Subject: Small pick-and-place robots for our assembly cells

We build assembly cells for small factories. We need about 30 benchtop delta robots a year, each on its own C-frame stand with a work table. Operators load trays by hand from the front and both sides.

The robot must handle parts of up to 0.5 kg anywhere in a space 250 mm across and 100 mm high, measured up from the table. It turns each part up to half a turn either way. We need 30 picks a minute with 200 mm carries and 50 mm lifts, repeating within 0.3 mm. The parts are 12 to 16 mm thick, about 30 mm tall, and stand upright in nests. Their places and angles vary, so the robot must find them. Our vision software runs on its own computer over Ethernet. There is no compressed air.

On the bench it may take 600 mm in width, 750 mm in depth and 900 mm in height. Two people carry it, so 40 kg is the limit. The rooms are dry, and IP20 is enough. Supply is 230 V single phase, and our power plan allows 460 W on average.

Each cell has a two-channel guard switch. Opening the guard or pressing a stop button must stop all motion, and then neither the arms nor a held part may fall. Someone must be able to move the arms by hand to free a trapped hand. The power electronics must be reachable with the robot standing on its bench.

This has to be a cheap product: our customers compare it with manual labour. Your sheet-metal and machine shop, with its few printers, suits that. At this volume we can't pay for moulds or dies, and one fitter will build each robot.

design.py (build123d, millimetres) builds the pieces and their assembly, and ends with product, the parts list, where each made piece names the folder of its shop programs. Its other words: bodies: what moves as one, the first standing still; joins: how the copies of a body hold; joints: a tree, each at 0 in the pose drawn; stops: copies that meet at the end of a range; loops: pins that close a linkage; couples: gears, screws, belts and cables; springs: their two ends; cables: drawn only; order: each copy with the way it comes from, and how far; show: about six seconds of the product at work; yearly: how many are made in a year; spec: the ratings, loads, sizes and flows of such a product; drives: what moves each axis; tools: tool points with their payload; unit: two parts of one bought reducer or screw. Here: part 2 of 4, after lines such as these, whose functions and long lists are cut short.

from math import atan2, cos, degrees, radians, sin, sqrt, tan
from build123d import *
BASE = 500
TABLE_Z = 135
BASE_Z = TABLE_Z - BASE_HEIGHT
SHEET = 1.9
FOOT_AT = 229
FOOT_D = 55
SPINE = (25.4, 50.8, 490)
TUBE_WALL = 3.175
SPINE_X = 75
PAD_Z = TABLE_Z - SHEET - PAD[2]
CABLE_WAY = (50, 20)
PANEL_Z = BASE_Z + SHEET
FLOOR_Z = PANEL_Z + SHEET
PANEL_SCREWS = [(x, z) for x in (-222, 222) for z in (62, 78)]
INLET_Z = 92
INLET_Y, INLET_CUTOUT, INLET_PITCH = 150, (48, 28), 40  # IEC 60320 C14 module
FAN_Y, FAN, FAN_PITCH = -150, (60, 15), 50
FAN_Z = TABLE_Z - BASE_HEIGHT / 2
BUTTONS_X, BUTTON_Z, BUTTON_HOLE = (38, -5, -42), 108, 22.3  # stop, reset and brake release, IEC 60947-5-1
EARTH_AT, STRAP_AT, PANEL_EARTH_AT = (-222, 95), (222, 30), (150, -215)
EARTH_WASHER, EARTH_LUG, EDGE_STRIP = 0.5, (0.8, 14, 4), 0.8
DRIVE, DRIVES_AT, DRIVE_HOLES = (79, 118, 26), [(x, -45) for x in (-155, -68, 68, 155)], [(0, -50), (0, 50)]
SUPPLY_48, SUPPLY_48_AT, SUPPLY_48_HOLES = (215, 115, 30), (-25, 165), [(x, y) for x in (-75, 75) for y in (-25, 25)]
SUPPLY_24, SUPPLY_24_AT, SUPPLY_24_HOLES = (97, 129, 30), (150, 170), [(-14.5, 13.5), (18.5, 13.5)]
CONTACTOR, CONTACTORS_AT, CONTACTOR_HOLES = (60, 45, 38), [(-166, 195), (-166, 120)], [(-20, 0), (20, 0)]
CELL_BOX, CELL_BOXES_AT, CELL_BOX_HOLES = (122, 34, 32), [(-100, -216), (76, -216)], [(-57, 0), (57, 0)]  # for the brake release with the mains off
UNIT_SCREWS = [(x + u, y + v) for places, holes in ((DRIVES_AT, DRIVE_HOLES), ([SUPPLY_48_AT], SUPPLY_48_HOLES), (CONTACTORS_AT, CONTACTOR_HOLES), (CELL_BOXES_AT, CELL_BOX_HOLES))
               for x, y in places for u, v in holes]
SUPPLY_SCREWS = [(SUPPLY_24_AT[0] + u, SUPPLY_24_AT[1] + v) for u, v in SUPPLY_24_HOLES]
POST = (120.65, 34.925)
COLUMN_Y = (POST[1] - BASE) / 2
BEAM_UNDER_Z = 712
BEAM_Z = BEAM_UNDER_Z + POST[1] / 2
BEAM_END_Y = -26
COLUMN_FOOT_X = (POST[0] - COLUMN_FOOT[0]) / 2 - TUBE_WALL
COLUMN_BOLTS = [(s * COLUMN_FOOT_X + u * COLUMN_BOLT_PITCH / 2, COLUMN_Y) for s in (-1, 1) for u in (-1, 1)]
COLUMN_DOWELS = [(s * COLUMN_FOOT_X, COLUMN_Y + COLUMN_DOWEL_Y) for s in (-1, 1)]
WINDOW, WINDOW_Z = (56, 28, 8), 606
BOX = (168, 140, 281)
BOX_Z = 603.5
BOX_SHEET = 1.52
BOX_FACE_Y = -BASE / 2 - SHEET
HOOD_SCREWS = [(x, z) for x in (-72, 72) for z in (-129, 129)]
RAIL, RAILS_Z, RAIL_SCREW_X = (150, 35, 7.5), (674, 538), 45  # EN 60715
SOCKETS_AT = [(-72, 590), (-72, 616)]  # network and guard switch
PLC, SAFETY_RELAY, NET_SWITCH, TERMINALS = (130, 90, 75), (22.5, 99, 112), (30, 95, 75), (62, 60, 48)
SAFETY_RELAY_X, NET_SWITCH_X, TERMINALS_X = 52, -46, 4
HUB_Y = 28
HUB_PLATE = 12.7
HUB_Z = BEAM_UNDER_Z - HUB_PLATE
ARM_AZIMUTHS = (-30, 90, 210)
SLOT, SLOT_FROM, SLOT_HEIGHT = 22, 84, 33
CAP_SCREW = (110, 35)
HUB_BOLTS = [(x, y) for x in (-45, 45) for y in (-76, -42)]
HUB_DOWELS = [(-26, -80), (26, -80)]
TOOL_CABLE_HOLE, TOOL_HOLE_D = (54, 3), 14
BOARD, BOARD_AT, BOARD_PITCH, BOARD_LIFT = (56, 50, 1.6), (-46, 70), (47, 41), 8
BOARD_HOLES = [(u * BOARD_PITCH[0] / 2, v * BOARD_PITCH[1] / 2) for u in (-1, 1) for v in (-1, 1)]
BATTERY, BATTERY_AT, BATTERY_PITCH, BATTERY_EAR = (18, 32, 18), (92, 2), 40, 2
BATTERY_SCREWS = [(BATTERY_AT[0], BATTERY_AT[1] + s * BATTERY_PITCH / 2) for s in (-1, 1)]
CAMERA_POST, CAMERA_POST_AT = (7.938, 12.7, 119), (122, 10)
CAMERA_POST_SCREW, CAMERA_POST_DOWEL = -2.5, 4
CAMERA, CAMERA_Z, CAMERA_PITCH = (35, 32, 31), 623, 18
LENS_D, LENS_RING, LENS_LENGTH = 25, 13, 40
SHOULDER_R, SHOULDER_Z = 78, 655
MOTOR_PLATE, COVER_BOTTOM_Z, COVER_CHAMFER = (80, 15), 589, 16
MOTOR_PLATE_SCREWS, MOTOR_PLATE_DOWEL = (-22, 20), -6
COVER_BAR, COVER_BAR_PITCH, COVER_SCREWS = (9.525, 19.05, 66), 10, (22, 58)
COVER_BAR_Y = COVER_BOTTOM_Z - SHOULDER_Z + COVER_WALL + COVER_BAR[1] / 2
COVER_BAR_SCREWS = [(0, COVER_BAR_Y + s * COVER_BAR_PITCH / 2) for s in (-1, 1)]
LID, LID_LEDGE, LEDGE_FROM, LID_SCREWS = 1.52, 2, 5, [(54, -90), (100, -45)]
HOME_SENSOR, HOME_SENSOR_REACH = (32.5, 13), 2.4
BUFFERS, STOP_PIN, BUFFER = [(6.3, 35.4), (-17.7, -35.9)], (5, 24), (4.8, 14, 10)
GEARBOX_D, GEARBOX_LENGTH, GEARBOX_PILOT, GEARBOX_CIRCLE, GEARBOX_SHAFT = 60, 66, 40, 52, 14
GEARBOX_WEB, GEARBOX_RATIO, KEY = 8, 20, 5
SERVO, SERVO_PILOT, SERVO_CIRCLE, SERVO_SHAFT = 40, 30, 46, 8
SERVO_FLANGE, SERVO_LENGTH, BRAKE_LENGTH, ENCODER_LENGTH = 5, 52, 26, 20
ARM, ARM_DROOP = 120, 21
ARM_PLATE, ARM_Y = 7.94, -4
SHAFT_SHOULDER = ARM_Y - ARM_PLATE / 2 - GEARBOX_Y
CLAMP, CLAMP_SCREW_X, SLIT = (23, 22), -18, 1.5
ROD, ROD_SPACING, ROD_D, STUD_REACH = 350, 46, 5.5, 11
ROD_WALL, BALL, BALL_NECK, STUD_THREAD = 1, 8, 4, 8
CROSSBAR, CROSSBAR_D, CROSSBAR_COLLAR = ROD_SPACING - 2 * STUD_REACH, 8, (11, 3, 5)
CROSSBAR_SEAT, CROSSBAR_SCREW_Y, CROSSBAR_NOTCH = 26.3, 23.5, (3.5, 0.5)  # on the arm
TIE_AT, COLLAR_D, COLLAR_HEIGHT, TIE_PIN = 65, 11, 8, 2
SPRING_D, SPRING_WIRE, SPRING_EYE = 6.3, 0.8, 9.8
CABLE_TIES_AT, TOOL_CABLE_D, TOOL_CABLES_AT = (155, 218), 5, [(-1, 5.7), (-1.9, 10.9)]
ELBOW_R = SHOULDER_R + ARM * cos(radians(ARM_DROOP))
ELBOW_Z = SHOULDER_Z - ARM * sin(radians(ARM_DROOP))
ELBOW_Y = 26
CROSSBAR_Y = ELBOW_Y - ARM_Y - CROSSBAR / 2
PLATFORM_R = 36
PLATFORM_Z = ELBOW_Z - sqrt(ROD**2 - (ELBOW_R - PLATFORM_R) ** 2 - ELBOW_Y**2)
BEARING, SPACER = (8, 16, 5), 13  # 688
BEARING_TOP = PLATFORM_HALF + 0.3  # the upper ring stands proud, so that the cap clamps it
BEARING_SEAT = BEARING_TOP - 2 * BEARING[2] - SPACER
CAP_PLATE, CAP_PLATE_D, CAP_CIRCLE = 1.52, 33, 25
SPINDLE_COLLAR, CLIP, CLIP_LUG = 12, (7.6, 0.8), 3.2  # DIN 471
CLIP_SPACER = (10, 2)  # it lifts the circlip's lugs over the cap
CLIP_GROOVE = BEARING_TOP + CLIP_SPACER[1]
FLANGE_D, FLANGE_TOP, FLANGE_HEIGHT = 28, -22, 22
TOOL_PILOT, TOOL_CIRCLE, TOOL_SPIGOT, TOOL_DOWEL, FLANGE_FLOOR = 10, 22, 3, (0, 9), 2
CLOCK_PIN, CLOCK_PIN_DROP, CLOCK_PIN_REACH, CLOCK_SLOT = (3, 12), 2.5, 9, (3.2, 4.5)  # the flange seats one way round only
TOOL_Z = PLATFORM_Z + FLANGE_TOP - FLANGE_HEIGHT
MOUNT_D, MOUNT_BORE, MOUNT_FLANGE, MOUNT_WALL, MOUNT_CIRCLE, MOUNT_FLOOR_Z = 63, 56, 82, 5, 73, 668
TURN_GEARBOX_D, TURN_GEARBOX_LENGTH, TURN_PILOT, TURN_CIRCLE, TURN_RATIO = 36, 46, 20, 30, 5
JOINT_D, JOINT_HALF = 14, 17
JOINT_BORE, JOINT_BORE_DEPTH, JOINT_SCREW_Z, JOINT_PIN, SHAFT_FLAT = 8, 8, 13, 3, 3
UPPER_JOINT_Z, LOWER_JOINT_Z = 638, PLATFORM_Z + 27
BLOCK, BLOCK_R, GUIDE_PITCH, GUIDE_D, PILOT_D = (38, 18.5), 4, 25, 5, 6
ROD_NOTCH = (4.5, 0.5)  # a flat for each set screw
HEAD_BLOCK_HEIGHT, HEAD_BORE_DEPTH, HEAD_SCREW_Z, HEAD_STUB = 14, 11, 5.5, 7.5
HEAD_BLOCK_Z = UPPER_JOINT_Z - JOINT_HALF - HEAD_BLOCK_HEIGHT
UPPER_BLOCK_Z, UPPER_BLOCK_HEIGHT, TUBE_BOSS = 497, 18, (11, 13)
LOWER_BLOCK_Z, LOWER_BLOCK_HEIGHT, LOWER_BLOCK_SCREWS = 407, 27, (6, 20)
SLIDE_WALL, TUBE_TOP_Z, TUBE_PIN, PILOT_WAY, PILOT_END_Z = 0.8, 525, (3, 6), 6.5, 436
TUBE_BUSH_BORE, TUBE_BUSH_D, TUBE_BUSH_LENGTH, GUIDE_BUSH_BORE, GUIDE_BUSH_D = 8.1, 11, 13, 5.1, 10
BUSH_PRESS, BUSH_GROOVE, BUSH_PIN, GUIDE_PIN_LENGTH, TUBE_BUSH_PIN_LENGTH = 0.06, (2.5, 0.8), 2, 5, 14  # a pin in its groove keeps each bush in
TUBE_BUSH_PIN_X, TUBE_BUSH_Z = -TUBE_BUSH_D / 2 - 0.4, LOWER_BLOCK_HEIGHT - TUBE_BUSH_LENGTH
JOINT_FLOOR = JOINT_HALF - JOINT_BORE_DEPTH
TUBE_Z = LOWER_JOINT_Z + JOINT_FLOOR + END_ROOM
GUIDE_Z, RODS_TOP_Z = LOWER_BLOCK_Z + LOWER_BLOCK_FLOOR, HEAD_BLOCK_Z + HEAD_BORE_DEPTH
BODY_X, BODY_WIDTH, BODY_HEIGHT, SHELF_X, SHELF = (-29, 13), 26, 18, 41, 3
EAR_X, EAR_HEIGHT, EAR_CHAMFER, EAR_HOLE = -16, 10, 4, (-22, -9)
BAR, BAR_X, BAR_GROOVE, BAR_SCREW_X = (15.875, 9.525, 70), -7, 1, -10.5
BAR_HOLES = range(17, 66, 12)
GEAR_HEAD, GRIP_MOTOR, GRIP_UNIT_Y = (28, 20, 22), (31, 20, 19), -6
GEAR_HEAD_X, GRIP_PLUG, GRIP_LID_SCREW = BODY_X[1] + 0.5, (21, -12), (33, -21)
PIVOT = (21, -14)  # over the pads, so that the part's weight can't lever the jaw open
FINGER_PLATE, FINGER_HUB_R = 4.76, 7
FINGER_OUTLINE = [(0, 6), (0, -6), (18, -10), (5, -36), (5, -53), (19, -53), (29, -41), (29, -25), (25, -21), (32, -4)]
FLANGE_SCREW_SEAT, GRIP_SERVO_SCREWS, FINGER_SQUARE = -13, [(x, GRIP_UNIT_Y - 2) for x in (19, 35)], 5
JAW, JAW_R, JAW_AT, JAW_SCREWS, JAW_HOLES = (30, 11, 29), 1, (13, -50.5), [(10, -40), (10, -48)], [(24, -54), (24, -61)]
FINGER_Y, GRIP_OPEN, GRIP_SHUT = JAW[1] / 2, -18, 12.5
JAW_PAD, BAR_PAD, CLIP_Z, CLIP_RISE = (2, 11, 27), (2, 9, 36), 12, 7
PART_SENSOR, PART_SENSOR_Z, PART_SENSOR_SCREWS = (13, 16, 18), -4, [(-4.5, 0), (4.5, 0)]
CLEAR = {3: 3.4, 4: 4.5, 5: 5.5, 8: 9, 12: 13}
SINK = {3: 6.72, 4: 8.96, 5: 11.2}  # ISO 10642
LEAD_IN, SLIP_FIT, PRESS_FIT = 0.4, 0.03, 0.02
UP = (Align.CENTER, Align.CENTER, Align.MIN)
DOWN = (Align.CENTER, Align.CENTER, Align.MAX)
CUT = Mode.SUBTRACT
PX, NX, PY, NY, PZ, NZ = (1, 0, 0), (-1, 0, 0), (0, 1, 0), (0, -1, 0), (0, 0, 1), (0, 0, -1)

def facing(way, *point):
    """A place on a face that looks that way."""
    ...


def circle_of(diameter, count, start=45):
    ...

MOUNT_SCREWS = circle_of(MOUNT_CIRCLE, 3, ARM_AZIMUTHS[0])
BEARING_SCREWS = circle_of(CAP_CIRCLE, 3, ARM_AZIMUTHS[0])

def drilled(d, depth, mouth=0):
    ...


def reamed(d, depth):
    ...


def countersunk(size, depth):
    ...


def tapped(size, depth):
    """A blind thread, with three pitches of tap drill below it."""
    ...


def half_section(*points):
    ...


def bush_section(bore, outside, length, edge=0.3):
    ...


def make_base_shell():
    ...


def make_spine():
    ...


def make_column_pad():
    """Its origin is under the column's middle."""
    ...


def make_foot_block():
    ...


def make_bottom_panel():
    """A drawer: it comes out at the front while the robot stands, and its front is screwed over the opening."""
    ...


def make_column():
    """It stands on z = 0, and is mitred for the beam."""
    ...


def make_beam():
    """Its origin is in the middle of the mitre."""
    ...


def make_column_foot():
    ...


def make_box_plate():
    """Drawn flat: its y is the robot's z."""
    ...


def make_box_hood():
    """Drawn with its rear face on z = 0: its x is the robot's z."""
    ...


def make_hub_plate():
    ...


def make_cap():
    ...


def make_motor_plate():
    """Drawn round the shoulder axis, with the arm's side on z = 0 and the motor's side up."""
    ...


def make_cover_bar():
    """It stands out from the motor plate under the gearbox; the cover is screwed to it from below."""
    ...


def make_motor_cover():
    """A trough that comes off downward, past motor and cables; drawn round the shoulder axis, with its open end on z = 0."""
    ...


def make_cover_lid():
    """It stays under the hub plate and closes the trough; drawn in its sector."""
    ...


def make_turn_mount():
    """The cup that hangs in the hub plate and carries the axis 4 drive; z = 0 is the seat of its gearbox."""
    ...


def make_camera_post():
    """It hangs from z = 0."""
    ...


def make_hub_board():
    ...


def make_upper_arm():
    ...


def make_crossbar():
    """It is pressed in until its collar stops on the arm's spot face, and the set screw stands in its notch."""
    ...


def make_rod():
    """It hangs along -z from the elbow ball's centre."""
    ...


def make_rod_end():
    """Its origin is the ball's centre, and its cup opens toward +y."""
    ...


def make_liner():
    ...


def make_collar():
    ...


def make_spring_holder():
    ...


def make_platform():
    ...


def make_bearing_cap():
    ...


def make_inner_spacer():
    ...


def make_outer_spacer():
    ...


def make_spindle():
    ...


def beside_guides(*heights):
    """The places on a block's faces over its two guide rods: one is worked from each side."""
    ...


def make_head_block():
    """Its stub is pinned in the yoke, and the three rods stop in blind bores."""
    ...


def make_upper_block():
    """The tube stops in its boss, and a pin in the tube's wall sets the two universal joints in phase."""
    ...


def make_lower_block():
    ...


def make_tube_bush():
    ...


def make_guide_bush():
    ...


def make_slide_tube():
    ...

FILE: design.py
def make_gripper_body():
    side = (Align.MIN, Align.CENTER, Align.MIN)
    with BuildPart() as body:
        with BuildSketch(Plane.XY.offset(-BODY_HEIGHT)):
            with Locations(((BODY_X[0] + SHELF_X) / 2, 0)):
                RectangleRounded(SHELF_X - BODY_X[0], BODY_WIDTH, 4)
        extrude(amount=BODY_HEIGHT + EAR_HEIGHT)
        with BuildSketch(Plane.XZ):
            with Locations((BODY_X[0], EAR_HEIGHT), (BODY_X[0], -BODY_HEIGHT)):
                RegularPolygon(EAR_CHAMFER, 4)
        extrude(amount=BODY_WIDTH, both=True, mode=CUT)
        with Locations((EAR_X, 0, 0)):
            Box(2 * SHELF_X, 2 * BODY_WIDTH, EAR_HEIGHT, align=side, mode=CUT)
        with Locations((BODY_X[1], 0, -BODY_HEIGHT)):
            Box(SHELF_X, 2 * BODY_WIDTH, BODY_HEIGHT - SHELF, align=side, mode=CUT)
        with Locations((BAR_X, 0, -BODY_HEIGHT)):
            Box(BAR[0] + 0.1, 2 * BODY_WIDTH, BAR_GROOVE, align=UP, mode=CUT)
        reamed(TOOL_PILOT, BODY_HEIGHT)
        with Locations(TOOL_DOWEL):
            reamed(3 + SLIP_FIT, 6)
        with Locations((BAR_SCREW_X, 0, 0)):
            countersunk(4, BODY_HEIGHT)
        with Locations(*GRIP_SERVO_SCREWS):
            countersunk(3, SHELF)
        with Locations(*[facing(NZ, x, y, -BODY_HEIGHT) for x, y in circle_of(TOOL_CIRCLE, 4)]):
            drilled(6, BODY_HEIGHT + FLANGE_SCREW_SEAT)
            drilled(CLEAR[3], BODY_HEIGHT)
        with Locations(*[facing(NX, BODY_X[0], y, z) for y, z in PART_SENSOR_SCREWS]):
            tapped(3, 8)
        with Locations(facing(NY, EAR_HOLE[0], -BODY_WIDTH / 2, EAR_HOLE[1])):
            tapped(3, 6)
    return body.part


def make_finger_bar():
    """It hangs from z = 0; the row of holes takes pads for the customer's parts."""
    with BuildPart() as bar:
        Box(*BAR, align=DOWN)
        with Locations((BAR_SCREW_X - BAR_X, 0, 0)):
            tapped(4, 9)
        with Locations(*[facing(NY, 0, -BAR[1] / 2, -z) for z in BAR_HOLES]):
            drilled(3.2, BAR[1])
    return bar.part


def finger_outline():
    with BuildSketch() as outline:
        Polygon(*FINGER_OUTLINE, align=None)
        fillet([v for v in outline.vertices() if Vector(v).length > FINGER_HUB_R], 2.5)
        Circle(FINGER_HUB_R)
    return outline.sketch


def make_finger():
    """Drawn flat round its pivot; its crook leaves room for wide parts."""
    with BuildPart() as finger:
        extrude(finger_outline(), FINGER_PLATE, dir=PZ)
        Box(FINGER_SQUARE, FINGER_SQUARE, FINGER_PLATE, align=UP, mode=CUT)
        with Locations(*[(x, y, FINGER_PLATE) for x, y in JAW_SCREWS]):
            drilled(3, FINGER_PLATE)
    return finger.part


def make_jaw():
    """Drawn flat round the finger's pivot."""
    with BuildPart() as jaw:
        with BuildSketch():
            with Locations(JAW_AT):
                RectangleRounded(JAW[0], JAW[2], JAW_R)
        extrude(amount=JAW[1])
        with Locations(*[(x, y, JAW[1]) for x, y in JAW_SCREWS]):
            countersunk(3, JAW[1])
        with Locations(*[(x, y, JAW[1]) for x, y in JAW_HOLES]):
            drilled(3.2, JAW[1])
    return jaw.part


# ---------------------------------------------------------------- Bought parts

def hex_socket(size, top, depth):
    with BuildSketch(Plane.XY.offset(top)) as socket:
        RegularPolygon(size / 2, 6, major_radius=False)
    extrude(socket.sketch, -depth, mode=CUT)


def hex_prism(flats, low, high):
    with BuildSketch(Plane.XY.offset(low)) as section:
        RegularPolygon(flats / 2, 6, major_radius=False)
    extrude(section.sketch, high - low)


def make_cap_screw(d, length):
    head, key = {3: (5.5, 2.5), 4: (7, 3), 5: (8.5, 4), 8: (13, 6)}[d]
    with BuildPart() as screw:
        Cylinder(head / 2, d, align=UP)
        Cylinder(d / 2, length, align=DOWN)
        hex_socket(key, d, 0.55 * d)
    return screw.part


def make_button_screw(d, length):
    head, height, key = {3: (5.7, 1.65, 2), 4: (7.6, 2.2, 2.5), 5: (9.5, 2.75, 3)}[d]
    with BuildPart() as screw:
        revolve(half_section((0, -length), (d / 2, -length), (d / 2, 0), (head / 2, 0), (head / 2, 0.15 * height), (0.4 * head, 0.6 * height), (0.22 * head, height), (0, height)), Axis.Z)
        hex_socket(key, height, 0.6 * height)
    return screw.part


def make_flat_screw(d, length):
    with BuildPart() as screw:
        revolve(half_section((0, -length), (d / 2, -length), (d / 2, (d - SINK[d]) / 2), (SINK[d] / 2, 0), (0, 0)), Axis.Z)
        hex_socket({3: 2, 4: 2.5, 5: 3}[d], 0, 0.4 * d)
    return screw.part


def make_set_screw(d, length):
    with BuildPart() as screw:
        revolve(half_section((0, -length), (0.38 * d, -length), (d / 2, 0.12 * d - length), (d / 2, 0), (0, 0)), Axis.Z)
        hex_socket(d / 2, 0, 0.39 * length)
    return screw.part


def make_nut(d, flats, height):
    with BuildPart() as nut:
        hex_prism(flats, 0, height)
        Cylinder(d / 2, height, align=UP, mode=CUT)
    return nut.part


def make_ring(bore, outside, height):
    with BuildPart() as ring:
        Cylinder(outside / 2, height, align=UP)
        Cylinder(bore / 2, height, align=UP, mode=CUT)
    return ring.part


def make_pin(d, length):
    with BuildPart() as pin:
        revolve(bush_section(0, d, length, d / 10), Axis.Z)
    return pin.part


def make_insert():
    with BuildPart() as insert:
        Cylinder(2, 6, align=DOWN)
        drilled(3, 6)
    return insert.part


def make_clinch_nut(d):
    shank, body, height = {3: (2.1, 3.15, 1.5), 4: (2.7, 3.95, 2)}[d]
    with BuildPart() as nut:
        revolve(half_section((d / 2, -0.9), (shank, -0.9), (shank, 0), (body, 0), (body, height), (d / 2, height)), Axis.Z)
    return nut.part


def make_standoff():
    with BuildPart() as standoff:
        hex_prism(5.5, 0, BOARD_LIFT)
        Cylinder(1.5, 6, align=DOWN)
        with Locations((0, 0, BOARD_LIFT)):
            drilled(3, 6)
    return standoff.part


def make_earth_lug():
    """A ring terminal whose barrel points along y."""
    thick, reach, barrel = EARTH_LUG
    with BuildPart() as lug:
        Cylinder(4, thick, align=UP)
        Box(barrel, reach / 2 + 1, thick, align=(Align.CENTER, Align.MIN, Align.MIN))
        with Locations(facing(PY, 0, reach / 2, barrel / 2 + 0.1)):
            Cylinder(barrel / 2, reach / 2, align=UP)
        Cylinder(2.15, thick, align=UP, mode=CUT)
    return lug.part


def make_cord_grip():
    """A split grommet for the two tool cables; the hub plate's underside is on z = 0."""
    r = TOOL_HOLE_D / 2
    with BuildPart() as grip:
        revolve(half_section((0, -2), (r, -2), (r + 1, 0), (r, 0), (r, HUB_PLATE), (r + 2.5, HUB_PLATE), (r + 2.5, HUB_PLATE + 2), (0, HUB_PLATE + 2)), Axis.Z)
        with Locations((0, 0, HUB_PLATE + 2)), GridLocations(TOOL_CABLE_D + 1, 1, 2, 1):
            drilled(TOOL_CABLE_D, HUB_PLATE + 4)
    return grip.part


def make_edge_strip(width, height, radius, depth, flange):
    """It lines an opening whose mouth is on z = 0."""
    with BuildPart() as strip:
        with BuildSketch():
            RectangleRounded(width, height, radius)
        extrude(amount=-depth)
        with BuildSketch():
            RectangleRounded(width + 2 * flange, height + 2 * flange, radius + flange)
        extrude(amount=EDGE_STRIP)
        with BuildSketch():
            RectangleRounded(width - 2 * EDGE_STRIP, height - 2 * EDGE_STRIP, radius)
        extrude(amount=depth, both=True, mode=CUT)
    return strip.part


def make_cable_clip():
    """A P-clip on z = 0, with its screw on the origin and its cable along x."""
    eye = TOOL_CABLE_D / 2 + 0.8
    with BuildPart() as clip:
        with BuildSketch(Plane.YZ):
            with Locations((-3.5, 0)):
                Rectangle(CLIP_RISE + 3.5, 1.6, align=(Align.MIN, Align.MIN))
            with Locations((CLIP_RISE, eye + 0.05)):
                Circle(eye)
                Circle(TOOL_CABLE_D / 2, mode=CUT)
        extrude(amount=3.5, both=True)
        Cylinder(CLEAR[3] / 2, 1.6, align=UP, mode=CUT)
    return clip.part


def make_grip_pad(size):
    with BuildPart() as pad:
        Box(*size, align=(Align.MIN, Align.CENTER, Align.CENTER))
    return pad.part


def make_shaft_rod(d, start, *screws):
    """A ground rod from the height start into the head block, with a flat toward -y at each set screw's height."""
    with BuildPart() as rod:
        revolve(bush_section(0, d, RODS_TOP_Z - start, 0.5), Axis.Z)
        with Locations(*[(0, ROD_NOTCH[1] - d / 2, z - start) for z in (HEAD_BLOCK_Z + HEAD_SCREW_Z, *screws)]):
            Box(d, d, ROD_NOTCH[0], align=(Align.CENTER, Align.MAX, Align.CENTER), mode=CUT)
    return rod.part


def make_circlip():
    lug = (CLIP[0] + CLIP_LUG) / 2
    with BuildPart() as clip:
        with BuildSketch():
            Circle(5.3)
            with PolarLocations(lug, 2, -24, 96):
                Circle(CLIP_LUG / 2)
                Circle(0.6, mode=CUT)
            Circle(CLIP[0] / 2, mode=CUT)
            Rectangle(6, 1, align=(Align.MIN, Align.CENTER), mode=CUT)
        extrude(amount=CLIP[1])
    return clip.part


def make_battery_box():
    with BuildPart() as box:
        Box(*BATTERY, align=UP)
        fillet(box.edges().filter_by(Axis.Y).group_by(Axis.Z)[-1], 4)
        with BuildSketch():
            SlotCenterToCenter(BATTERY_PITCH, 8, rotation=90)
            with GridLocations(1, BATTERY_PITCH, 1, 2):
                Circle(CLEAR[3] / 2, mode=CUT)
        extrude(amount=BATTERY_EAR)
    return box.part


def make_foot_pad():
    with BuildPart() as pad:
        r = FOOT_D / 2
        with BuildSketch(Plane.XZ) as section:
            Polygon((0, 0), (r, 0), (r, 12), (13, 26), (0, 26), align=None)
            fillet([v for v in section.vertices() if v.X > 0], 4)
        revolve(axis=Axis.Z)
    return pad.part


def make_foot_stud():
    with BuildPart() as stud:
        hex_prism(17, 0, 5)
        Cylinder(6, 45, align=UP)
    return stud.part


def make_ball_stud():
    """Its origin is the ball's centre, and its thread points to -z."""
    with BuildPart() as stud:
        Sphere(BALL / 2)
        revolve(half_section((0, 0), (BALL_NECK / 2, 0), (BALL_NECK / 2, -7), (3.5, -8.5), (2.5, -8.5), (2.5, -STUD_REACH - STUD_THREAD), (0, -STUD_REACH - STUD_THREAD)), Axis.Z)
        hex_prism(7, -STUD_REACH, -8.5)
    return stud.part


def make_spring():
    """An extension spring along z, as fitted, with an eye at each end."""
    mean = (SPRING_D - SPRING_WIRE) / 2
    with BuildPart() as spring:
        Cylinder(SPRING_D / 2, 2 * (SPRING_EYE - mean))
        Cylinder(SPRING_D / 2 - SPRING_WIRE, 2 * (SPRING_EYE - mean - SPRING_WIRE), mode=CUT)
        with Locations((0, 0, SPRING_EYE), (0, 0, -SPRING_EYE)):
            Torus(mean, SPRING_WIRE / 2, rotation=(0, 90, 90))
    return spring.part


def make_cable_tie():
    with BuildPart() as tie:
        far = Vector(TOOL_CABLES_AT[1])
        with BuildSketch():
            SlotCenterPoint(far / 2, far, ROD_D + 1.6)
            SlotCenterPoint(far / 2, far, ROD_D, mode=CUT)
        extrude(amount=2, both=True)
    return tie.part


def servo_outline():
    with BuildSketch() as outline:
        RectangleRounded(SERVO, SERVO, 4)
        with Locations(*circle_of(SERVO_CIRCLE, 4)):
            Circle(4.2, mode=CUT)
        with Locations(*circle_of(SERVO_CIRCLE + 8, 4)):
            Circle(6.5, mode=CUT)
    return outline.sketch


def make_servo_stator():
    """The flange is on z = 0, and the shaft leaves toward -z."""
    with BuildPart() as stator:
        with BuildSketch():
            RectangleRounded(SERVO, SERVO, 4)
            with Locations(*circle_of(SERVO_CIRCLE, 2)):
                Circle(CLEAR[4] / 2, mode=CUT)
        extrude(amount=SERVO_FLANGE)
        extrude(servo_outline(), SERVO_LENGTH)
        Cylinder(SERVO_PILOT / 2, 2.5, align=DOWN)
        with Locations((-7, SERVO / 2, 36)):
            Box(10, 15, 18, align=(Align.CENTER, Align.MIN, Align.CENTER))  # power plug
        Cylinder(SERVO_SHAFT / 2 + 0.03, 2 * SERVO_LENGTH, mode=CUT)
        with Locations((0, 0, 8)):
            Cylinder(9.3, SERVO_LENGTH - 16, align=UP, mode=CUT)
    return stator.part


def make_servo_rotor(tail):
    with BuildPart() as rotor:
        with Locations((0, 0, -20)):
            Cylinder(SERVO_SHAFT / 2, 20 + SERVO_LENGTH + tail, align=UP)
        with Locations((0, 0, 8.1)):
            Cylinder(9, SERVO_LENGTH - 16.2, align=UP)
        with Locations((0, 0, -19)):
            Box(SERVO_SHAFT / 2 + 1.2, 3, 14, align=(Align.MIN, Align.CENTER, Align.MIN))  # key, DIN 6885
    return rotor.part


def make_brake():
    with BuildPart() as brake:
        extrude(servo_outline(), BRAKE_LENGTH)
        Cylinder(SERVO_SHAFT / 2 + 0.1, BRAKE_LENGTH, align=UP, mode=CUT)
    return brake.part


def make_encoder():
    with BuildPart() as encoder:
        extrude(servo_outline(), ENCODER_LENGTH)
        with Locations((-7, SERVO / 2, ENCODER_LENGTH / 2 + 2)):
            Box(10, 15, 14, align=(Align.CENTER, Align.MIN, Align.CENTER))  # encoder plug
        Cylinder(SERVO_SHAFT / 2 + 0.1, 9, align=UP, mode=CUT)
    return encoder.part


def make_gearbox(d, length, pilot, circle, screw, shaft):
    """The output face is on z = 0, and the motor's on z = length."""
    with BuildPart() as gearbox:
        Cylinder(d / 2, length - 12, align=UP)
        with BuildSketch(Plane.XY.offset(length - 12)):
            RectangleRounded(SERVO, SERVO, 4)
        extrude(amount=12)
        Cylinder(pilot / 2, 3, align=DOWN)
        Cylinder(shaft / 2 + 0.03, 20, mode=CUT)
        with Locations((0, 0, 9)):
            Cylinder(d / 4 + 0.3, length - 35, align=UP, mode=CUT)
        with Locations((0, 0, length)):
            drilled(SERVO_PILOT, 3)
            drilled(14.06, 27)
            with Locations(*circle_of(SERVO_CIRCLE, 2)):
                drilled(4, 9)
        with Locations(*[facing(NZ, x, y, 0) for x, y in circle_of(circle, 4)]):
            drilled(screw, 2 * screw)
    return gearbox.part


def make_gearbox_input():
    """The sun shaft, with its keyed hub for the motor; z = 0 is the motor's face."""
    with BuildPart() as sun:
        revolve(half_section((0, -25.8), (7, -25.8), (7, -3.2), (SERVO_SHAFT / 2, -3.2), (SERVO_SHAFT / 2, -20), (0, -20)), Axis.Z)
        Box(SERVO_SHAFT / 2 + 1.4, 3, 20, align=(Align.MIN, Align.CENTER, Align.MAX), mode=CUT)
    return sun.part


def make_gearbox_output():
    with BuildPart() as output:
        r, top = (GEARBOX_SHAFT - SLIP_FIT) / 2, GEARBOX_LENGTH - 26.1
        revolve(half_section((0, -26), (r - 0.5, -26), (r, -25.5), (r, -SHAFT_SHOULDER), (r + 1.5, -SHAFT_SHOULDER), (r + 1.5, 9.1), (GEARBOX_D / 4, 9.1), (GEARBOX_D / 4, top), (0, top)), Axis.Z)
        with Locations((0, 0, -SHAFT_SHOULDER)):
            Box(r + 2, KEY - SLIP_FIT, 12, align=(Align.MIN, Align.CENTER, Align.MAX))
    return output.part


def make_turn_output():
    with BuildPart() as output:
        end, top = UPPER_JOINT_Z + JOINT_FLOOR - MOUNT_FLOOR_Z, TURN_GEARBOX_LENGTH - 26.1
        revolve(half_section((0, end), (3.5, end), (4, end + 0.5), (4, 9.1), (TURN_GEARBOX_D / 4, 9.1), (TURN_GEARBOX_D / 4, top), (0, top)), Axis.Z)
        with Locations((-SHAFT_FLAT, 0, end)):
            Box(8, 8, 12, align=(Align.MAX, Align.CENTER, Align.MIN), mode=CUT)
    return output.part


def make_yoke(pinned):
    """Half of a universal joint: its origin is the cross's centre, and its pin lies along x. Its hub has a pin hole or a set screw."""
    with BuildPart() as yoke:
        with BuildSketch(Plane.YZ):
            Circle(3)
            Rectangle(6, JOINT_HALF, align=(Align.CENTER, Align.MIN))
        extrude(amount=JOINT_D, both=True)
        Box(8.8, JOINT_D, 2 * JOINT_HALF, mode=CUT)
        with Locations((0, 0, JOINT_FLOOR - 1)):
            Box(JOINT_D, JOINT_D, JOINT_BORE_DEPTH + 1, align=UP)
        Cylinder(JOINT_D / 2, 2 * JOINT_HALF, mode=Mode.INTERSECT)
        with Locations(facing(PX, JOINT_D, 0, 0)):
            drilled(3.06, 2 * JOINT_D)
        with Locations((0, 0, JOINT_HALF)):
            drilled(JOINT_BORE, JOINT_BORE_DEPTH)
        with Locations(facing(NX, -JOINT_D / 2, 0, JOINT_SCREW_Z)):
            if pinned:
                drilled(JOINT_PIN - PRESS_FIT, JOINT_D)
            else:
                drilled(3, JOINT_D / 2)
    return yoke.part


def make_cross():
    with BuildPart() as cross:
        Box(5, 5, 5)
        for turn in ((0, 90, 0), (90, 0, 0)):
            Cylinder(2.2, 8.7, rotation=turn)
            Cylinder(1.5, JOINT_D - 0.6, rotation=turn)
    return cross.part


def make_home_sensor():
    with BuildPart() as sensor:
        Cylinder(2.5, 28, align=UP)
    return sensor.part


def make_camera():
    """Its origin is the middle of its case's lower face."""
    with BuildPart() as camera:
        Box(*CAMERA, align=UP)
        chamfer(camera.edges(), 1)
        with Locations((8, 0, CAMERA[2])):
            Cylinder(5, 14, align=UP)  # plug
        with Locations((8, 0, CAMERA[2] + 14)):
            Cone(4, 2.8, 10, align=UP)  # its boot
        Cylinder(LENS_D / 2 + 1, LENS_RING, align=DOWN)
        with Locations(facing(NZ, 0, 0, -LENS_RING)):
            drilled(25.4, 5)
        with Locations(*[facing(NX, -CAMERA[0] / 2, 0, (CAMERA[2] + s * CAMERA_PITCH) / 2) for s in (-1, 1)]):
            drilled(3, 6)
        with Locations(*[facing(PX, CAMERA[0] / 2, 4, (CAMERA[2] + s * CAMERA_PITCH) / 2) for s in (-1, 1)]):
            drilled(2.5, 2)  # the heads of its own screws
    return camera.part


def make_lens():
    with BuildPart() as lens:
        r, low = LENS_D / 2 + 0.5, -LENS_LENGTH
        revolve(half_section((0, low + 2), (r - 5, low + 2), (r - 5, low), (r - 3, low), (r - 3, low + 3), (r, low + 9), (r, 0), (12.7, 0), (12.7, 4), (0, 4)), Axis.Z)
        with PolarLocations(r, 3), Locations(facing(PX, 0, 0, low + 6)):
            drilled(2, 3)  # the set screws of its front ring
    return lens.part


def make_gear_head():
    with BuildPart() as head:
        with Locations((GEAR_HEAD_X, GRIP_UNIT_Y, -SHELF)):
            Box(*GEAR_HEAD, align=(Align.MIN, Align.CENTER, Align.MAX))
        chamfer(head.edges().filter_by(Axis.Y).group_by(Axis.Z)[0].sort_by(Axis.X)[0], 5)
        front = GRIP_UNIT_Y - GEAR_HEAD[1] / 2
        with Locations((GRIP_PLUG[0], front, GRIP_PLUG[1])):
            Box(8, 6, 8, align=(Align.MIN, Align.MAX, Align.CENTER))  # plug
        with Locations(facing(NY, GRIP_LID_SCREW[0], front, GRIP_LID_SCREW[1])):
            drilled(2.5, 1.5)  # the head of its lid's screw
        with Locations(*[(u, v, -SHELF) for u, v in GRIP_SERVO_SCREWS]):
            drilled(3, 5.5)
        with Locations(facing(PY, PIVOT[0], front + GEAR_HEAD[1], PIVOT[1])):
            drilled(8.06, 6)
    return head.part


def make_grip_servo():
    with BuildPart() as servo:
        with Locations((GEAR_HEAD_X + GEAR_HEAD[0], GRIP_UNIT_Y, -SHELF)):
            Box(*GRIP_MOTOR, align=(Align.MIN, Align.CENTER, Align.MAX))
        chamfer(servo.edges().filter_by(Axis.X), 1.5)
    return servo.part


def make_grip_output():
    """Drawn round the pivot like the finger, whose inner face is on z = 0."""
    with BuildPart() as output:
        Box(FINGER_SQUARE - SLIP_FIT, FINGER_SQUARE - SLIP_FIT, FINGER_PLATE - 0.3, align=DOWN)
        Cylinder(4, 7.4, align=UP)
        with Locations(facing(NZ, 0, 0, 0.3 - FINGER_PLATE)):
            drilled(3, 7)
    return output.part


def make_part_sensor():
    with BuildPart() as sensor:
        Box(*PART_SENSOR)
        chamfer(sensor.edges().filter_by(Axis.Y), 1)
        with Locations(*[facing(NX, -PART_SENSOR[0] / 2, y, z - PART_SENSOR_Z) for y, z in PART_SENSOR_SCREWS]):
            drilled(CLEAR[3], PART_SENSOR[0])
        with Locations(*[facing(NZ, 0, y, -PART_SENSOR[2] / 2) for y in (-3.5, 3.5)]):
            drilled(5, 1)  # lenses
    return sensor.part


def make_panel_unit(size, holes, plugs, screw=4):
    """A drive, supply or contactor: a case with tapped holes below, and plugs (x, side, width) on its faces toward y."""
    with BuildPart() as unit:
        Box(*size, align=UP)
        for x, side, width in plugs:
            with Locations((x, side * size[1] / 2, 14)):
                Box(width, 16, 14)
        with Locations(*[facing(NZ, x, y, 0) for x, y in holes]):
            drilled(screw, 6)
    return unit.part


def make_inlet():
    """The wall's outer face is on z = 0."""
    with BuildPart() as inlet:
        Box(INLET_CUTOUT[0] - 0.6, INLET_CUTOUT[1] - 0.6, 34, align=DOWN)
        Box(INLET_CUTOUT[0] + 4, INLET_PITCH + 8, 3, align=UP)
        with Locations((17, 0, 3)):
            Box(9, 20, 3, align=UP)  # rocker
        with Locations((-10, 0, 3)):
            Box(17, 24, 16, align=DOWN, mode=CUT)
        with Locations(*[(0, s * INLET_PITCH / 2, 3) for s in (-1, 1)]):
            drilled(CLEAR[3], 3)
    return inlet.part


def make_fan():
    with BuildPart() as fan:
        with BuildSketch():
            RectangleRounded(FAN[0], FAN[0], 4)
            Circle(FAN[0] / 2 - 2, mode=CUT)
            Circle(13)
            with PolarLocations(20, 7):
                Rectangle(19, 5, rotation=20)
            with GridLocations(FAN_PITCH, FAN_PITCH, 2, 2):
                Circle(CLEAR[4] / 2, mode=CUT)
        extrude(amount=FAN[1])
    return fan.part


def make_stop_button():
    with BuildPart() as button:
        revolve(half_section((0, -14), (11, -14), (11, 0), (15, 0), (15, 8), (10, 8), (10, 16), (20, 16), (20, 24), (14, 29), (0, 30)), Axis.Z)
    return button.part


def make_push_button():
    with BuildPart() as button:
        revolve(half_section((0, -14), (11, -14), (11, 0), (15, 0), (15, 8), (12, 10), (12, 8), (0, 8)), Axis.Z)
    return button.part


def make_button_contacts():
    with BuildPart() as contacts:
        Box(30, 30, 42, align=DOWN)
        drilled(22, 14)
    return contacts.part


def make_socket():
    with BuildPart() as socket:
        revolve(half_section((0, -16), (6, -16), (6, 0), (8, 0), (8, 3), (6, 3), (6, 12), (4, 12), (4, 4), (0, 4)), Axis.Z)
    return socket.part


def make_rail():
    """It lies along x on z = 0."""
    w, h = RAIL[1] / 2, RAIL[2]
    with BuildPart() as rail:
        with BuildSketch(Plane.YZ):
            Polygon((-w, h), (-w, h - 1), (-13.5, h - 1), (-13.5, 0), (13.5, 0), (13.5, h - 1), (w, h - 1), (w, h), (12.5, h), (12.5, 1), (-12.5, 1), (-12.5, h), align=None)
        extrude(amount=RAIL[0] / 2, both=True)
        with Locations((-RAIL_SCREW_X, 0, 1), (RAIL_SCREW_X, 0, 1)):
            drilled(6.2, 1)
    return rail.part


def make_rail_unit(size):
    """A case that clips on a rail, with stepped terminal rows above and below."""
    width, height, depth = size
    with BuildPart() as unit:
        with Locations((0, 0, RAIL[2] - 3)):
            Box(width, height, 0.75 * depth, align=UP)
            Box(width, 0.55 * height, depth, align=UP)
        with Locations((0, 0, RAIL[2])):
            Box(width, RAIL[1], 1, align=DOWN, mode=CUT)
            Box(width, RAIL[1] - 3, 3, align=DOWN, mode=CUT)
    return unit.part


# ---------------------------------------------------------------- Places

HUB = Pos(0, HUB_Y, 0)
SECTORS = [HUB * Rot(0, 0, a) for a in ARM_AZIMUTHS]
PLATES = [s * facing(NY, SHOULDER_R, -SLOT / 2, SHOULDER_Z) for s in SECTORS]
GEARBOXES = [p * Pos(0, 0, GEARBOX_WEB) for p in PLATES]
TURN_GEARBOX = HUB * Pos(0, 0, MOUNT_FLOOR_Z)
SERVOS = [g * Pos(0, 0, GEARBOX_LENGTH) for g in GEARBOXES] + [TURN_GEARBOX * Pos(0, 0, TURN_GEARBOX_LENGTH) * Rot(0, 0, 180)]
ARMS = [s * Pos(SHOULDER_R, ARM_Y, SHOULDER_Z) * Rot(0, ARM_DROOP, 0) for s in SECTORS]
PLATFORM = HUB * Pos(0, 0, PLATFORM_Z)
TOOL = HUB * Pos(0, 0, TOOL_Z)
FINGER = TOOL * facing(NY, PIVOT[0], FINGER_Y, PIVOT[1])
ELBOW_BALLS = [s * facing((0, k, 0), ELBOW_R, ELBOW_Y + k * ROD_SPACING / 2, ELBOW_Z) for s in SECTORS for k in (-1, 1)]
WRIST_BALLS = [s * facing((0, k, 0), PLATFORM_R, k * ROD_SPACING / 2, PLATFORM_Z) for s in SECTORS for k in (-1, 1)]
ROD_WAY = Vector(ELBOW_R - PLATFORM_R, ELBOW_Y, ELBOW_Z - PLATFORM_Z).normalized()
ROD_NORMAL = Vector(PY).cross(ROD_WAY).normalized()
RODS = [s * Plane((ELBOW_R, ELBOW_Y + k * ROD_SPACING / 2, ELBOW_Z), -k * ROD_NORMAL, ROD_WAY).location for s in SECTORS for k in (-1, 1)]
ROD_ENDS = [r * end for r in RODS for end in (Pos(0, 0, 0), Pos(0, 0, -ROD) * Rot(0, 180, 0))]
COLLARS = [r * Pos(0, 0, -z) for r in RODS for z in (TIE_AT, ROD - TIE_AT)]
TIES = [s * Plane(Vector(ELBOW_R, ELBOW_Y, ELBOW_Z) - ROD_WAY * z, ROD_NORMAL, ROD_NORMAL.cross(Vector(PY))).location for s in SECTORS for z in (TIE_AT, ROD - TIE_AT)]
HOLDERS = [t * Rot(0, 0, turn) * Pos(0, -ROD_SPACING / 2, 0) for t in TIES for turn in (0, 180)]
UPPER_JOINT, LOWER_JOINT = HUB * Pos(0, 0, UPPER_JOINT_Z), HUB * Pos(0, 0, LOWER_JOINT_Z)
YOKES = [UPPER_JOINT, UPPER_JOINT * Rot(0, 0, 90) * Rot(180, 0, 0), LOWER_JOINT * Rot(0, 0, 90), LOWER_JOINT * Rot(0, 180, 0)]
FEET = [(x, y) for x in (-FOOT_AT, FOOT_AT) for y in (-FOOT_AT, FOOT_AT)]
EARTH_POINTS = [Pos(*EARTH_AT, PANEL_Z), Pos(*STRAP_AT, PANEL_Z) * Rot(0, 0, 180), Pos(*PANEL_EARTH_AT, FLOOR_Z) * Rot(0, 0, -90)]
FAN_HOLES = [(u * FAN_PITCH / 2, v * FAN_PITCH / 2) for u in (-1, 1) for v in (-1, 1)]
BOX_PLATE = facing(NY, 0, -BASE / 2, BOX_Z)
RAILS = [facing(NY, 0, BOX_FACE_Y, z) for z in RAILS_Z]
INLET = facing(NX, -BASE / 2, INLET_Y, INLET_Z)
FAN_PLACE = facing(PX, SHEET - BASE / 2, FAN_Y, FAN_Z)
STOP, RESET, RELEASE = (facing(PY, x, BASE / 2, BUTTON_Z) for x in BUTTONS_X)
SOCKETS = [facing(PY, x, -BASE / 2, z) for x, z in SOCKETS_AT]
CABLE_CLIPS = [TOOL * Plane((0, s * FLANGE_D / 2, CLIP_Z), PZ, (0, s, 0)).location for s in (-1, 1)]
BOARD_PLACE = HUB * Pos(*BOARD_AT, BEAM_UNDER_Z + BOARD_LIFT)
CAMERA_POST_PLACE = HUB * Pos(*CAMERA_POST_AT, HUB_Z)
CAMERA_PLACE = HUB * Pos(CAMERA_POST_AT[0] + (CAMERA_POST[0] + CAMERA[0]) / 2, CAMERA_POST_AT[1], CAMERA_Z)
HEAD_BLOCK, UPPER_BLOCK, LOWER_BLOCK = (HUB * Pos(0, 0, z) for z in (HEAD_BLOCK_Z, UPPER_BLOCK_Z, LOWER_BLOCK_Z))
ON_FLAT = {d: Pos(0, 0, d / 2 - ROD_NOTCH[1] + 6 - BLOCK[1] / 2) for d in (GUIDE_D, PILOT_D)}  # from a block's face to the top of its set screw
HEAD_SCREWS = [HEAD_BLOCK * facing(NY, 0, -BLOCK[1] / 2, HEAD_SCREW_Z) * ON_FLAT[PILOT_D], *[HEAD_BLOCK * p * ON_FLAT[GUIDE_D] for p in beside_guides(HEAD_SCREW_Z)]]
BLOCK_SCREWS = [LOWER_BLOCK * p * ON_FLAT[GUIDE_D] for p in beside_guides(*LOWER_BLOCK_SCREWS)]
YOKE_SCREWS = [YOKES[k] * facing(NX, -4 - SHAFT_FLAT, 0, JOINT_SCREW_Z) for k in (0, 3)]
YOKE_PINS = [YOKES[k] * facing(PX, -JOINT_D / 2, 0, JOINT_SCREW_Z) for k in (1, 2)]


def copies(piece, places):
    return [Pos(p) * piece if isinstance(p, tuple) else p * piece for p in places]


if __name__ == "__main__":
    assembly = Compound(children=[
        Pos(0, 0, TABLE_Z) * make_base_shell(),  # Base shell-1
        *copies(make_spine(), [(s * SPINE_X, 0, TABLE_Z - SHEET - SPINE[1] / 2) for s in (-1, 1)]),  # Spine
        Pos(0, COLUMN_Y, PAD_Z) * make_column_pad(),  # Column pad-1

        *copies(make_foot_block(), [(x, y, BASE_Z + SHEET) for x, y in FEET]),  # Foot block
        *copies(make_foot_pad(), FEET),  # Foot pad
        *copies(make_foot_stud(), [(x, y, 26) for x, y in FEET]),  # Foot stud
        *copies(make_nut(12, 18, 6), [(x, y, BASE_Z - 6) for x, y in FEET]),  # Foot nut
        Pos(0, 0, PANEL_Z) * make_bottom_panel(),  # Bottom panel-1
        *copies(make_clinch_nut(4), [facing(NY, x, BASE / 2 - SHEET, z) for x, z in PANEL_SCREWS]),  # Panel nut
        *copies(make_button_screw(4, 8), [facing(PY, x, BASE / 2 + SHEET, z) for x, z in PANEL_SCREWS]),  # Panel screw
        *copies(make_panel_unit(DRIVE, DRIVE_HOLES, [(-18, -1, 18), (18, -1, 26), (-24, 1, 26), (8, 1, 14), (27, 1, 14)]), [(*p, FLOOR_Z) for p in DRIVES_AT]),  # Servo drive
        Pos(*SUPPLY_48_AT, FLOOR_Z) * make_panel_unit(SUPPLY_48, SUPPLY_48_HOLES, [(-70, -1, 24), (60, -1, 60)]),  # Motor supply-1
        Pos(*SUPPLY_24_AT, FLOOR_Z) * make_panel_unit(SUPPLY_24, SUPPLY_24_HOLES, [(0, -1, 80)], 3),  # Logic supply-1
        *copies(make_panel_unit(CONTACTOR, CONTACTOR_HOLES, []), [(*p, FLOOR_Z) for p in CONTACTORS_AT]),  # Contactor
        *copies(make_panel_unit(CELL_BOX, CELL_BOX_HOLES, []), [(*p, FLOOR_Z) for p in CELL_BOXES_AT]),  # Cell box
        *copies(make_button_screw(4, 6), [facing(NZ, x, y, PANEL_Z) for x, y in UNIT_SCREWS]),  # Unit screw
        *copies(make_button_screw(3, 5), [facing(NZ, x, y, PANEL_Z) for x, y in SUPPLY_SCREWS]),  # Supply screw
        INLET * make_inlet(),  # Mains inlet-1
        *copies(make_clinch_nut(3), [INLET * facing(NZ, 0, s * INLET_PITCH / 2, -SHEET) for s in (-1, 1)]),  # Inlet nut
        *copies(make_button_screw(3, 8), [INLET * Pos(0, s * INLET_PITCH / 2, 3) for s in (-1, 1)]),  # Inlet screw
        FAN_PLACE * make_fan(),  # Fan-1
        *copies(make_button_screw(4, 25), [FAN_PLACE * facing(NZ, x, y, -SHEET) for x, y in FAN_HOLES]),  # Fan screw
        *copies(make_nut(4, 7, 5), [FAN_PLACE * Pos(x, y, FAN[1]) for x, y in FAN_HOLES]),  # Fan nut
        STOP * make_stop_button(),  # Stop button-1
        STOP * Pos(0, 0, -SHEET) * make_button_contacts(),  # Stop contacts-1
        RESET * make_push_button(),  # Reset button-1
        RESET * Pos(0, 0, -SHEET) * make_button_contacts(),  # Reset contacts-1
        RELEASE * make_push_button(),  # Brake release button-1
        RELEASE * Pos(0, 0, -SHEET) * make_button_contacts(),  # Brake release contacts-1
        *copies(make_pin(4, 12), [e * Pos(0, 0, -SHEET) for e in EARTH_POINTS]),  # Earth stud
        *copies(make_ring(4.3, 8, EARTH_WASHER), EARTH_POINTS),  # Earth washer
        *copies(make_earth_lug(), [e * Pos(0, 0, EARTH_WASHER) for e in EARTH_POINTS]),  # Earth lug
        *copies(make_nut(4, 7, 3.2), [e * Pos(0, 0, EARTH_WASHER + EARTH_LUG[0]) for e in EARTH_POINTS]),  # Earth nut
        Pos(0, COLUMN_Y, TABLE_Z) * make_column(),  # Column-1
        Pos(0, COLUMN_Y, BEAM_Z) * make_beam(),  # Beam-1
        *copies(make_column_foot(), [(s * COLUMN_FOOT_X, COLUMN_Y, TABLE_Z) for s in (-1, 1)]),  # Column foot
        Pos(0, COLUMN_Y + 0.5, TABLE_Z) * make_edge_strip(*CABLE_WAY, 4, 4, 0.3),  # Base edge strip-1
        facing(NY, 0, BOX_FACE_Y, WINDOW_Z) * make_edge_strip(*WINDOW, SHEET + TUBE_WALL + 1, 2),  # Window edge strip-1
        facing(PY, 0, BEAM_END_Y, BEAM_Z) * make_edge_strip(POST[0] - 2 * TUBE_WALL, POST[1] - 2 * TUBE_WALL, 1, 6, 3),  # Beam edge strip-1
        *copies(make_pin(4, 20), [(x, y, PAD_Z) for x, y in COLUMN_DOWELS]),  # Column dowel
        *copies(make_cap_screw(8, 25), [facing(NZ, x, y, PAD_Z) for x, y in COLUMN_BOLTS]),  # Column bolt
        BOX_PLATE * make_box_plate(),  # Box plate-1
        Plane((0, BOX_FACE_Y - BOX[1], BOX_Z), PZ, NY).location * make_box_hood(),  # Box hood-1
        *copies(make_clinch_nut(4), [BOX_PLATE * Pos(x, z, SHEET + BOX_SHEET) for x, z in HOOD_SCREWS]),  # Hood nut
        *copies(make_button_screw(4, 8), [BOX_PLATE * facing(NZ, x, z, 0) for x, z in HOOD_SCREWS]),  # Hood screw
        *copies(make_rail(), RAILS),  # Rail
        *copies(make_button_screw(5, 8), [r * Pos(s * RAIL_SCREW_X, 0, 1) for r in RAILS for s in (-1, 1)]),  # Rail screw
        RAILS[0] * make_rail_unit(PLC),  # PLC-1
        RAILS[1] * Pos(SAFETY_RELAY_X, 0, 0) * make_rail_unit(SAFETY_RELAY),  # Safety relay-1
        RAILS[1] * Pos(TERMINALS_X, 0, 0) * make_rail_unit(TERMINALS),  # Terminals-1
        RAILS[1] * Pos(NET_SWITCH_X, 0, 0) * make_rail_unit(NET_SWITCH),  # Network switch-1
        SOCKETS[0] * make_socket(),  # Network socket-1
        SOCKETS[1] * make_socket(),  # Guard socket-1
        *copies(make_nut(12, 18, 6), [s * Pos(0, 0, -SHEET - 6) * Rot(0, 0, 90) for s in SOCKETS]),  # Socket nut
        HUB * Pos(0, 0, HUB_Z) * make_hub_plate(),  # Hub plate-1
        *copies(make_pin(5, 16), [(x, y, HUB_Z + 1) for x, y in HUB_DOWELS]),  # Hub dowel
        *copies(make_ring(8.4, 16, 1.6), [(x, y, BEAM_UNDER_Z + TUBE_WALL) for x, y in HUB_BOLTS]),  # Hub washer
        *copies(make_cap_screw(8, 16), [(x, y, BEAM_UNDER_Z + TUBE_WALL + 1.6) for x, y in HUB_BOLTS]),  # Hub bolt
        HUB * Pos(0, 0, BEAM_UNDER_Z) * make_cap(),  # Cap-1
        *copies(make_insert(), [s * facing(NZ, *CAP_SCREW, BEAM_UNDER_Z) for s in SECTORS]),  # Cap insert
        *copies(make_button_screw(3, 20), [s * facing(NZ, *CAP_SCREW, HUB_Z) for s in SECTORS]),  # Cap screw
        SECTORS[0] * Pos(*TOOL_CABLE_HOLE, HUB_Z) * make_cord_grip(),  # Cord grip-1
        BOARD_PLACE * make_hub_board(),  # Hub board-1
        *copies(make_standoff(), [BOARD_PLACE * Pos(x, y, -BOARD_LIFT) for x, y in BOARD_HOLES]),  # Standoff
        *copies(make_button_screw(3, 6), [BOARD_PLACE * Pos(x, y, BOARD[2]) for x, y in BOARD_HOLES]),  # Board screw
        HUB * Pos(*BATTERY_AT, BEAM_UNDER_Z) * make_battery_box(),  # Encoder battery-1
        *copies(make_button_screw(3, 6), [HUB * Pos(x, y, BEAM_UNDER_Z + BATTERY_EAR) for x, y in BATTERY_SCREWS]),  # Battery screw
        CAMERA_POST_PLACE * make_camera_post(),  # Camera post-1
        CAMERA_POST_PLACE * Pos(0, CAMERA_POST_SCREW, HUB_PLATE) * make_flat_screw(4, 20),  # Post screw-1
        CAMERA_POST_PLACE * Pos(0, CAMERA_POST_DOWEL, -5) * make_pin(2, 12),  # Post dowel-1
        CAMERA_PLACE * make_camera(),  # Camera-1
        CAMERA_PLACE * Pos(0, 0, -LENS_RING) * make_lens(),  # Lens-1
        *copies(make_flat_screw(3, 12), [CAMERA_PLACE * facing(NX, -CAMERA[0] / 2 - CAMERA_POST[0], 0, (CAMERA[2] + s * CAMERA_PITCH) / 2) for s in (-1, 1)]),  # Camera screw
        *copies(make_motor_plate(), PLATES),  # Motor plate
        *copies(make_flat_screw(5, 20), [p * facing(PY, x, BEAM_UNDER_Z - SHOULDER_Z, MOTOR_PLATE[1] / 2) for p in PLATES for x in MOTOR_PLATE_SCREWS]),  # Plate screw
        *copies(make_pin(5, 16), [p * facing(PY, MOTOR_PLATE_DOWEL, HUB_Z - SHOULDER_Z - 7, MOTOR_PLATE[1] / 2) for p in PLATES]),  # Plate dowel
        *copies(make_motor_cover(), [p * Pos(0, 0, MOTOR_PLATE[1]) for p in PLATES]),  # Motor cover
        *copies(make_cover_lid(), [s * Pos(0, 0, HUB_Z - LID) for s in SECTORS]),  # Cover lid
        *copies(make_button_screw(3, 6), [s * facing(NZ, x, y, HUB_Z - LID) for s in SECTORS for x, y in LID_SCREWS]),  # Lid screw
        *copies(make_cover_bar(), [p * Pos(0, COVER_BAR_Y, MOTOR_PLATE[1]) for p in PLATES]),  # Cover bar
        *copies(make_flat_screw(4, 25), [p * facing(NZ, x, y, 0) for p in PLATES for x, y in COVER_BAR_SCREWS]),  # Cover bar screw
        *copies(make_button_screw(4, 10), [p * facing(NY, 0, COVER_BOTTOM_Z - SHOULDER_Z, MOTOR_PLATE[1] + z) for p in PLATES for z in COVER_SCREWS]),  # Cover screw
        *copies(make_home_sensor(), [p * Pos(*HOME_SENSOR, -HOME_SENSOR_REACH) for p in PLATES]),  # Home sensor
        *copies(make_nut(5, 8, 2.5), [p * Pos(*HOME_SENSOR, MOTOR_PLATE[1]) for p in PLATES]),  # Sensor nut
        *copies(make_pin(*STOP_PIN), [p * Pos(x, y, -BUFFER[2]) for p in PLATES for x, y in BUFFERS]),  # Stop pin
        *copies(make_ring(*BUFFER), [p * facing(NZ, x, y, 0) for p in PLATES for x, y in BUFFERS]),  # Buffer
        *copies(make_gearbox(GEARBOX_D, GEARBOX_LENGTH, GEARBOX_PILOT, GEARBOX_CIRCLE, 5, GEARBOX_SHAFT + 3), GEARBOXES),  # Shoulder gearbox
        *copies(make_gearbox_input(), SERVOS[:3]),  # Shoulder sun shaft
        *copies(make_gearbox_output(), [g * Rot(0, 0, -ARM_DROOP) for g in GEARBOXES]),  # Shoulder output shaft
        *copies(make_flat_screw(5, 16), [p * facing(NZ, x, y, 0) for p in PLATES for x, y in circle_of(GEARBOX_CIRCLE, 4)]),  # Gearbox screw
        *copies(make_servo_stator(), SERVOS[:3]),  # Shoulder stator
        *copies(make_servo_rotor(BRAKE_LENGTH + 8), SERVOS[:3]),  # Shoulder rotor
        *copies(make_brake(), [m * Pos(0, 0, SERVO_LENGTH) for m in SERVOS[:3]]),  # Shoulder brake
        *copies(make_encoder(), [m * Pos(0, 0, SERVO_LENGTH + BRAKE_LENGTH) for m in SERVOS[:3]]),  # Shoulder encoder
        *copies(make_cap_screw(4, 12), [m * Pos(x, y, SERVO_FLANGE) for m in SERVOS for x, y in circle_of(SERVO_CIRCLE, 2)]),  # Motor screw
        *copies(make_upper_arm(), ARMS),  # Upper arm
        *copies(make_cap_screw(4, 20), [a * Pos(CLAMP_SCREW_X, 0, CLAMP[1] / 2) for a in ARMS]),  # Clamp screw
        *copies(make_crossbar(), [a * facing(PY, ARM, CROSSBAR_Y, 0) for a in ARMS]),  # Crossbar
        *copies(make_set_screw(3, 4), [a * Pos(ARM, CROSSBAR_SCREW_Y, CROSSBAR_D / 2 - CROSSBAR_NOTCH[1] + 4) for a in ARMS]),  # Crossbar screw
        *copies(make_ball_stud(), ELBOW_BALLS + WRIST_BALLS),  # Ball stud
        *copies(make_rod(), RODS),  # Rod
        *copies(make_rod_end(), ROD_ENDS),  # Rod end
        *copies(make_liner(), [e * facing(PY, 0, 0, 0) for e in ROD_ENDS]),  # Liner
        *copies(make_collar(), COLLARS),  # Collar
        *copies(make_pin(TIE_PIN, 16), [c * facing(PX, -8, 0, 0) for c in COLLARS]),  # Collar pin
        *copies(make_spring_holder(), HOLDERS),  # Spring holder
        *copies(make_spring(), [t * facing(PY, 0, 0, 0) for t in TIES]),  # Spring
        *copies(make_cable_tie(), [RODS[0] * Pos(0, 0, -z) for z in CABLE_TIES_AT]),  # Cable tie
        PLATFORM * make_platform(),  # Platform-1
        *copies(make_ring(11, BEARING[1], BEARING[2]), [PLATFORM * Pos(0, 0, z) for z in (BEARING_SEAT, BEARING_TOP - BEARING[2])]),  # Bearing outer ring
        *copies(make_ring(BEARING[0], 10.6, BEARING[2]), [PLATFORM * Pos(0, 0, z) for z in (BEARING_SEAT, BEARING_TOP - BEARING[2])]),  # Bearing inner ring
        PLATFORM * Pos(0, 0, BEARING_SEAT + BEARING[2]) * make_outer_spacer(),  # Outer spacer-1
        PLATFORM * Pos(0, 0, BEARING_SEAT + BEARING[2]) * make_inner_spacer(),  # Inner spacer-1
        PLATFORM * Pos(0, 0, BEARING_TOP) * make_bearing_cap(),  # Bearing cap-1
        *copies(make_button_screw(3, 6), [PLATFORM * Pos(x, y, BEARING_TOP + CAP_PLATE) for x, y in BEARING_SCREWS]),  # Bearing screw
        PLATFORM * make_spindle(),  # Spindle-1
        PLATFORM * facing(PX, -CLOCK_PIN_REACH, 0, FLANGE_TOP - CLOCK_PIN_DROP) * make_pin(*CLOCK_PIN),  # Clocking pin-1
        PLATFORM * Pos(0, 0, BEARING_TOP) * make_ring(BEARING[0] + 0.05, *CLIP_SPACER),  # Circlip spacer-1
        PLATFORM * Pos(0, 0, CLIP_GROOVE) * make_circlip(),  # Circlip-1
        TURN_GEARBOX * make_turn_mount(),  # Turn mount-1
        *copies(make_cap_screw(4, 16), [HUB * Pos(x, y, BEAM_UNDER_Z + MOUNT_WALL) for x, y in MOUNT_SCREWS]),  # Mount screw
        TURN_GEARBOX * make_gearbox(TURN_GEARBOX_D, TURN_GEARBOX_LENGTH, TURN_PILOT, TURN_CIRCLE, 3, 8),  # Turn gearbox-1
        SERVOS[3] * make_gearbox_input(),  # Turn sun shaft-1
        TURN_GEARBOX * make_turn_output(),  # Turn output shaft-1
        *copies(make_flat_screw(3, 10), [TURN_GEARBOX * facing(NZ, x, y, -MOUNT_WALL) for x, y in circle_of(TURN_CIRCLE, 4)]),  # Turn gearbox screw
        SERVOS[3] * make_servo_stator(),  # Turn stator-1
        SERVOS[3] * make_servo_rotor(8),  # Turn rotor-1
        SERVOS[3] * Pos(0, 0, SERVO_LENGTH) * make_encoder(),  # Turn encoder-1
        YOKES[0] * make_yoke(False),  # Drive yoke-1
        UPPER_JOINT * make_cross(),  # Upper cross-1
        YOKES[1] * make_yoke(True),  # Head yoke-1
        YOKES[2] * make_yoke(True),  # Lower yoke-1
        LOWER_JOINT * make_cross(),  # Lower cross-1
        YOKES[3] * make_yoke(False),  # Spindle yoke-1
        *copies(make_set_screw(3, 4), YOKE_SCREWS),  # Yoke screw
        *copies(make_pin(JOINT_PIN, JOINT_D), YOKE_PINS),  # Yoke pin
        HEAD_BLOCK * make_head_block(),  # Head block-1
        UPPER_BLOCK * make_upper_block(),  # Upper block-1
        LOWER_BLOCK * make_lower_block(),  # Lower block-1
        *copies(make_set_screw(4, 6), HEAD_SCREWS + BLOCK_SCREWS),  # Block screw
        HUB * Pos(0, 0, PILOT_END_Z) * make_shaft_rod(PILOT_D, PILOT_END_Z),  # Pilot rod-1
        *copies(make_shaft_rod(GUIDE_D, GUIDE_Z, *[LOWER_BLOCK_Z + z for z in LOWER_BLOCK_SCREWS]), [HUB * Rot(0, 0, a) * Pos(-GUIDE_PITCH / 2, 0, GUIDE_Z) for a in (0, 180)]),  # Guide rod
        *copies(make_guide_bush(), [UPPER_BLOCK * Pos(s * GUIDE_PITCH / 2, 0, 0) for s in (-1, 1)]),  # Guide bush
        *copies(make_pin(BUSH_PIN, GUIDE_PIN_LENGTH), [UPPER_BLOCK * p * Pos(0, 0, -GUIDE_PIN_LENGTH) for p in beside_guides(UPPER_BLOCK_HEIGHT / 2)]),  # Guide pin
        LOWER_BLOCK * Pos(0, 0, TUBE_BUSH_Z) * make_tube_bush(),  # Tube bush-1
        LOWER_BLOCK * facing(NY, TUBE_BUSH_PIN_X, BLOCK[1] / 2, TUBE_BUSH_Z + TUBE_BUSH_LENGTH / 2) * make_pin(BUSH_PIN, TUBE_BUSH_PIN_LENGTH),  # Bush pin-1
        HUB * Pos(0, 0, TUBE_Z) * make_slide_tube(),  # Slide tube-1
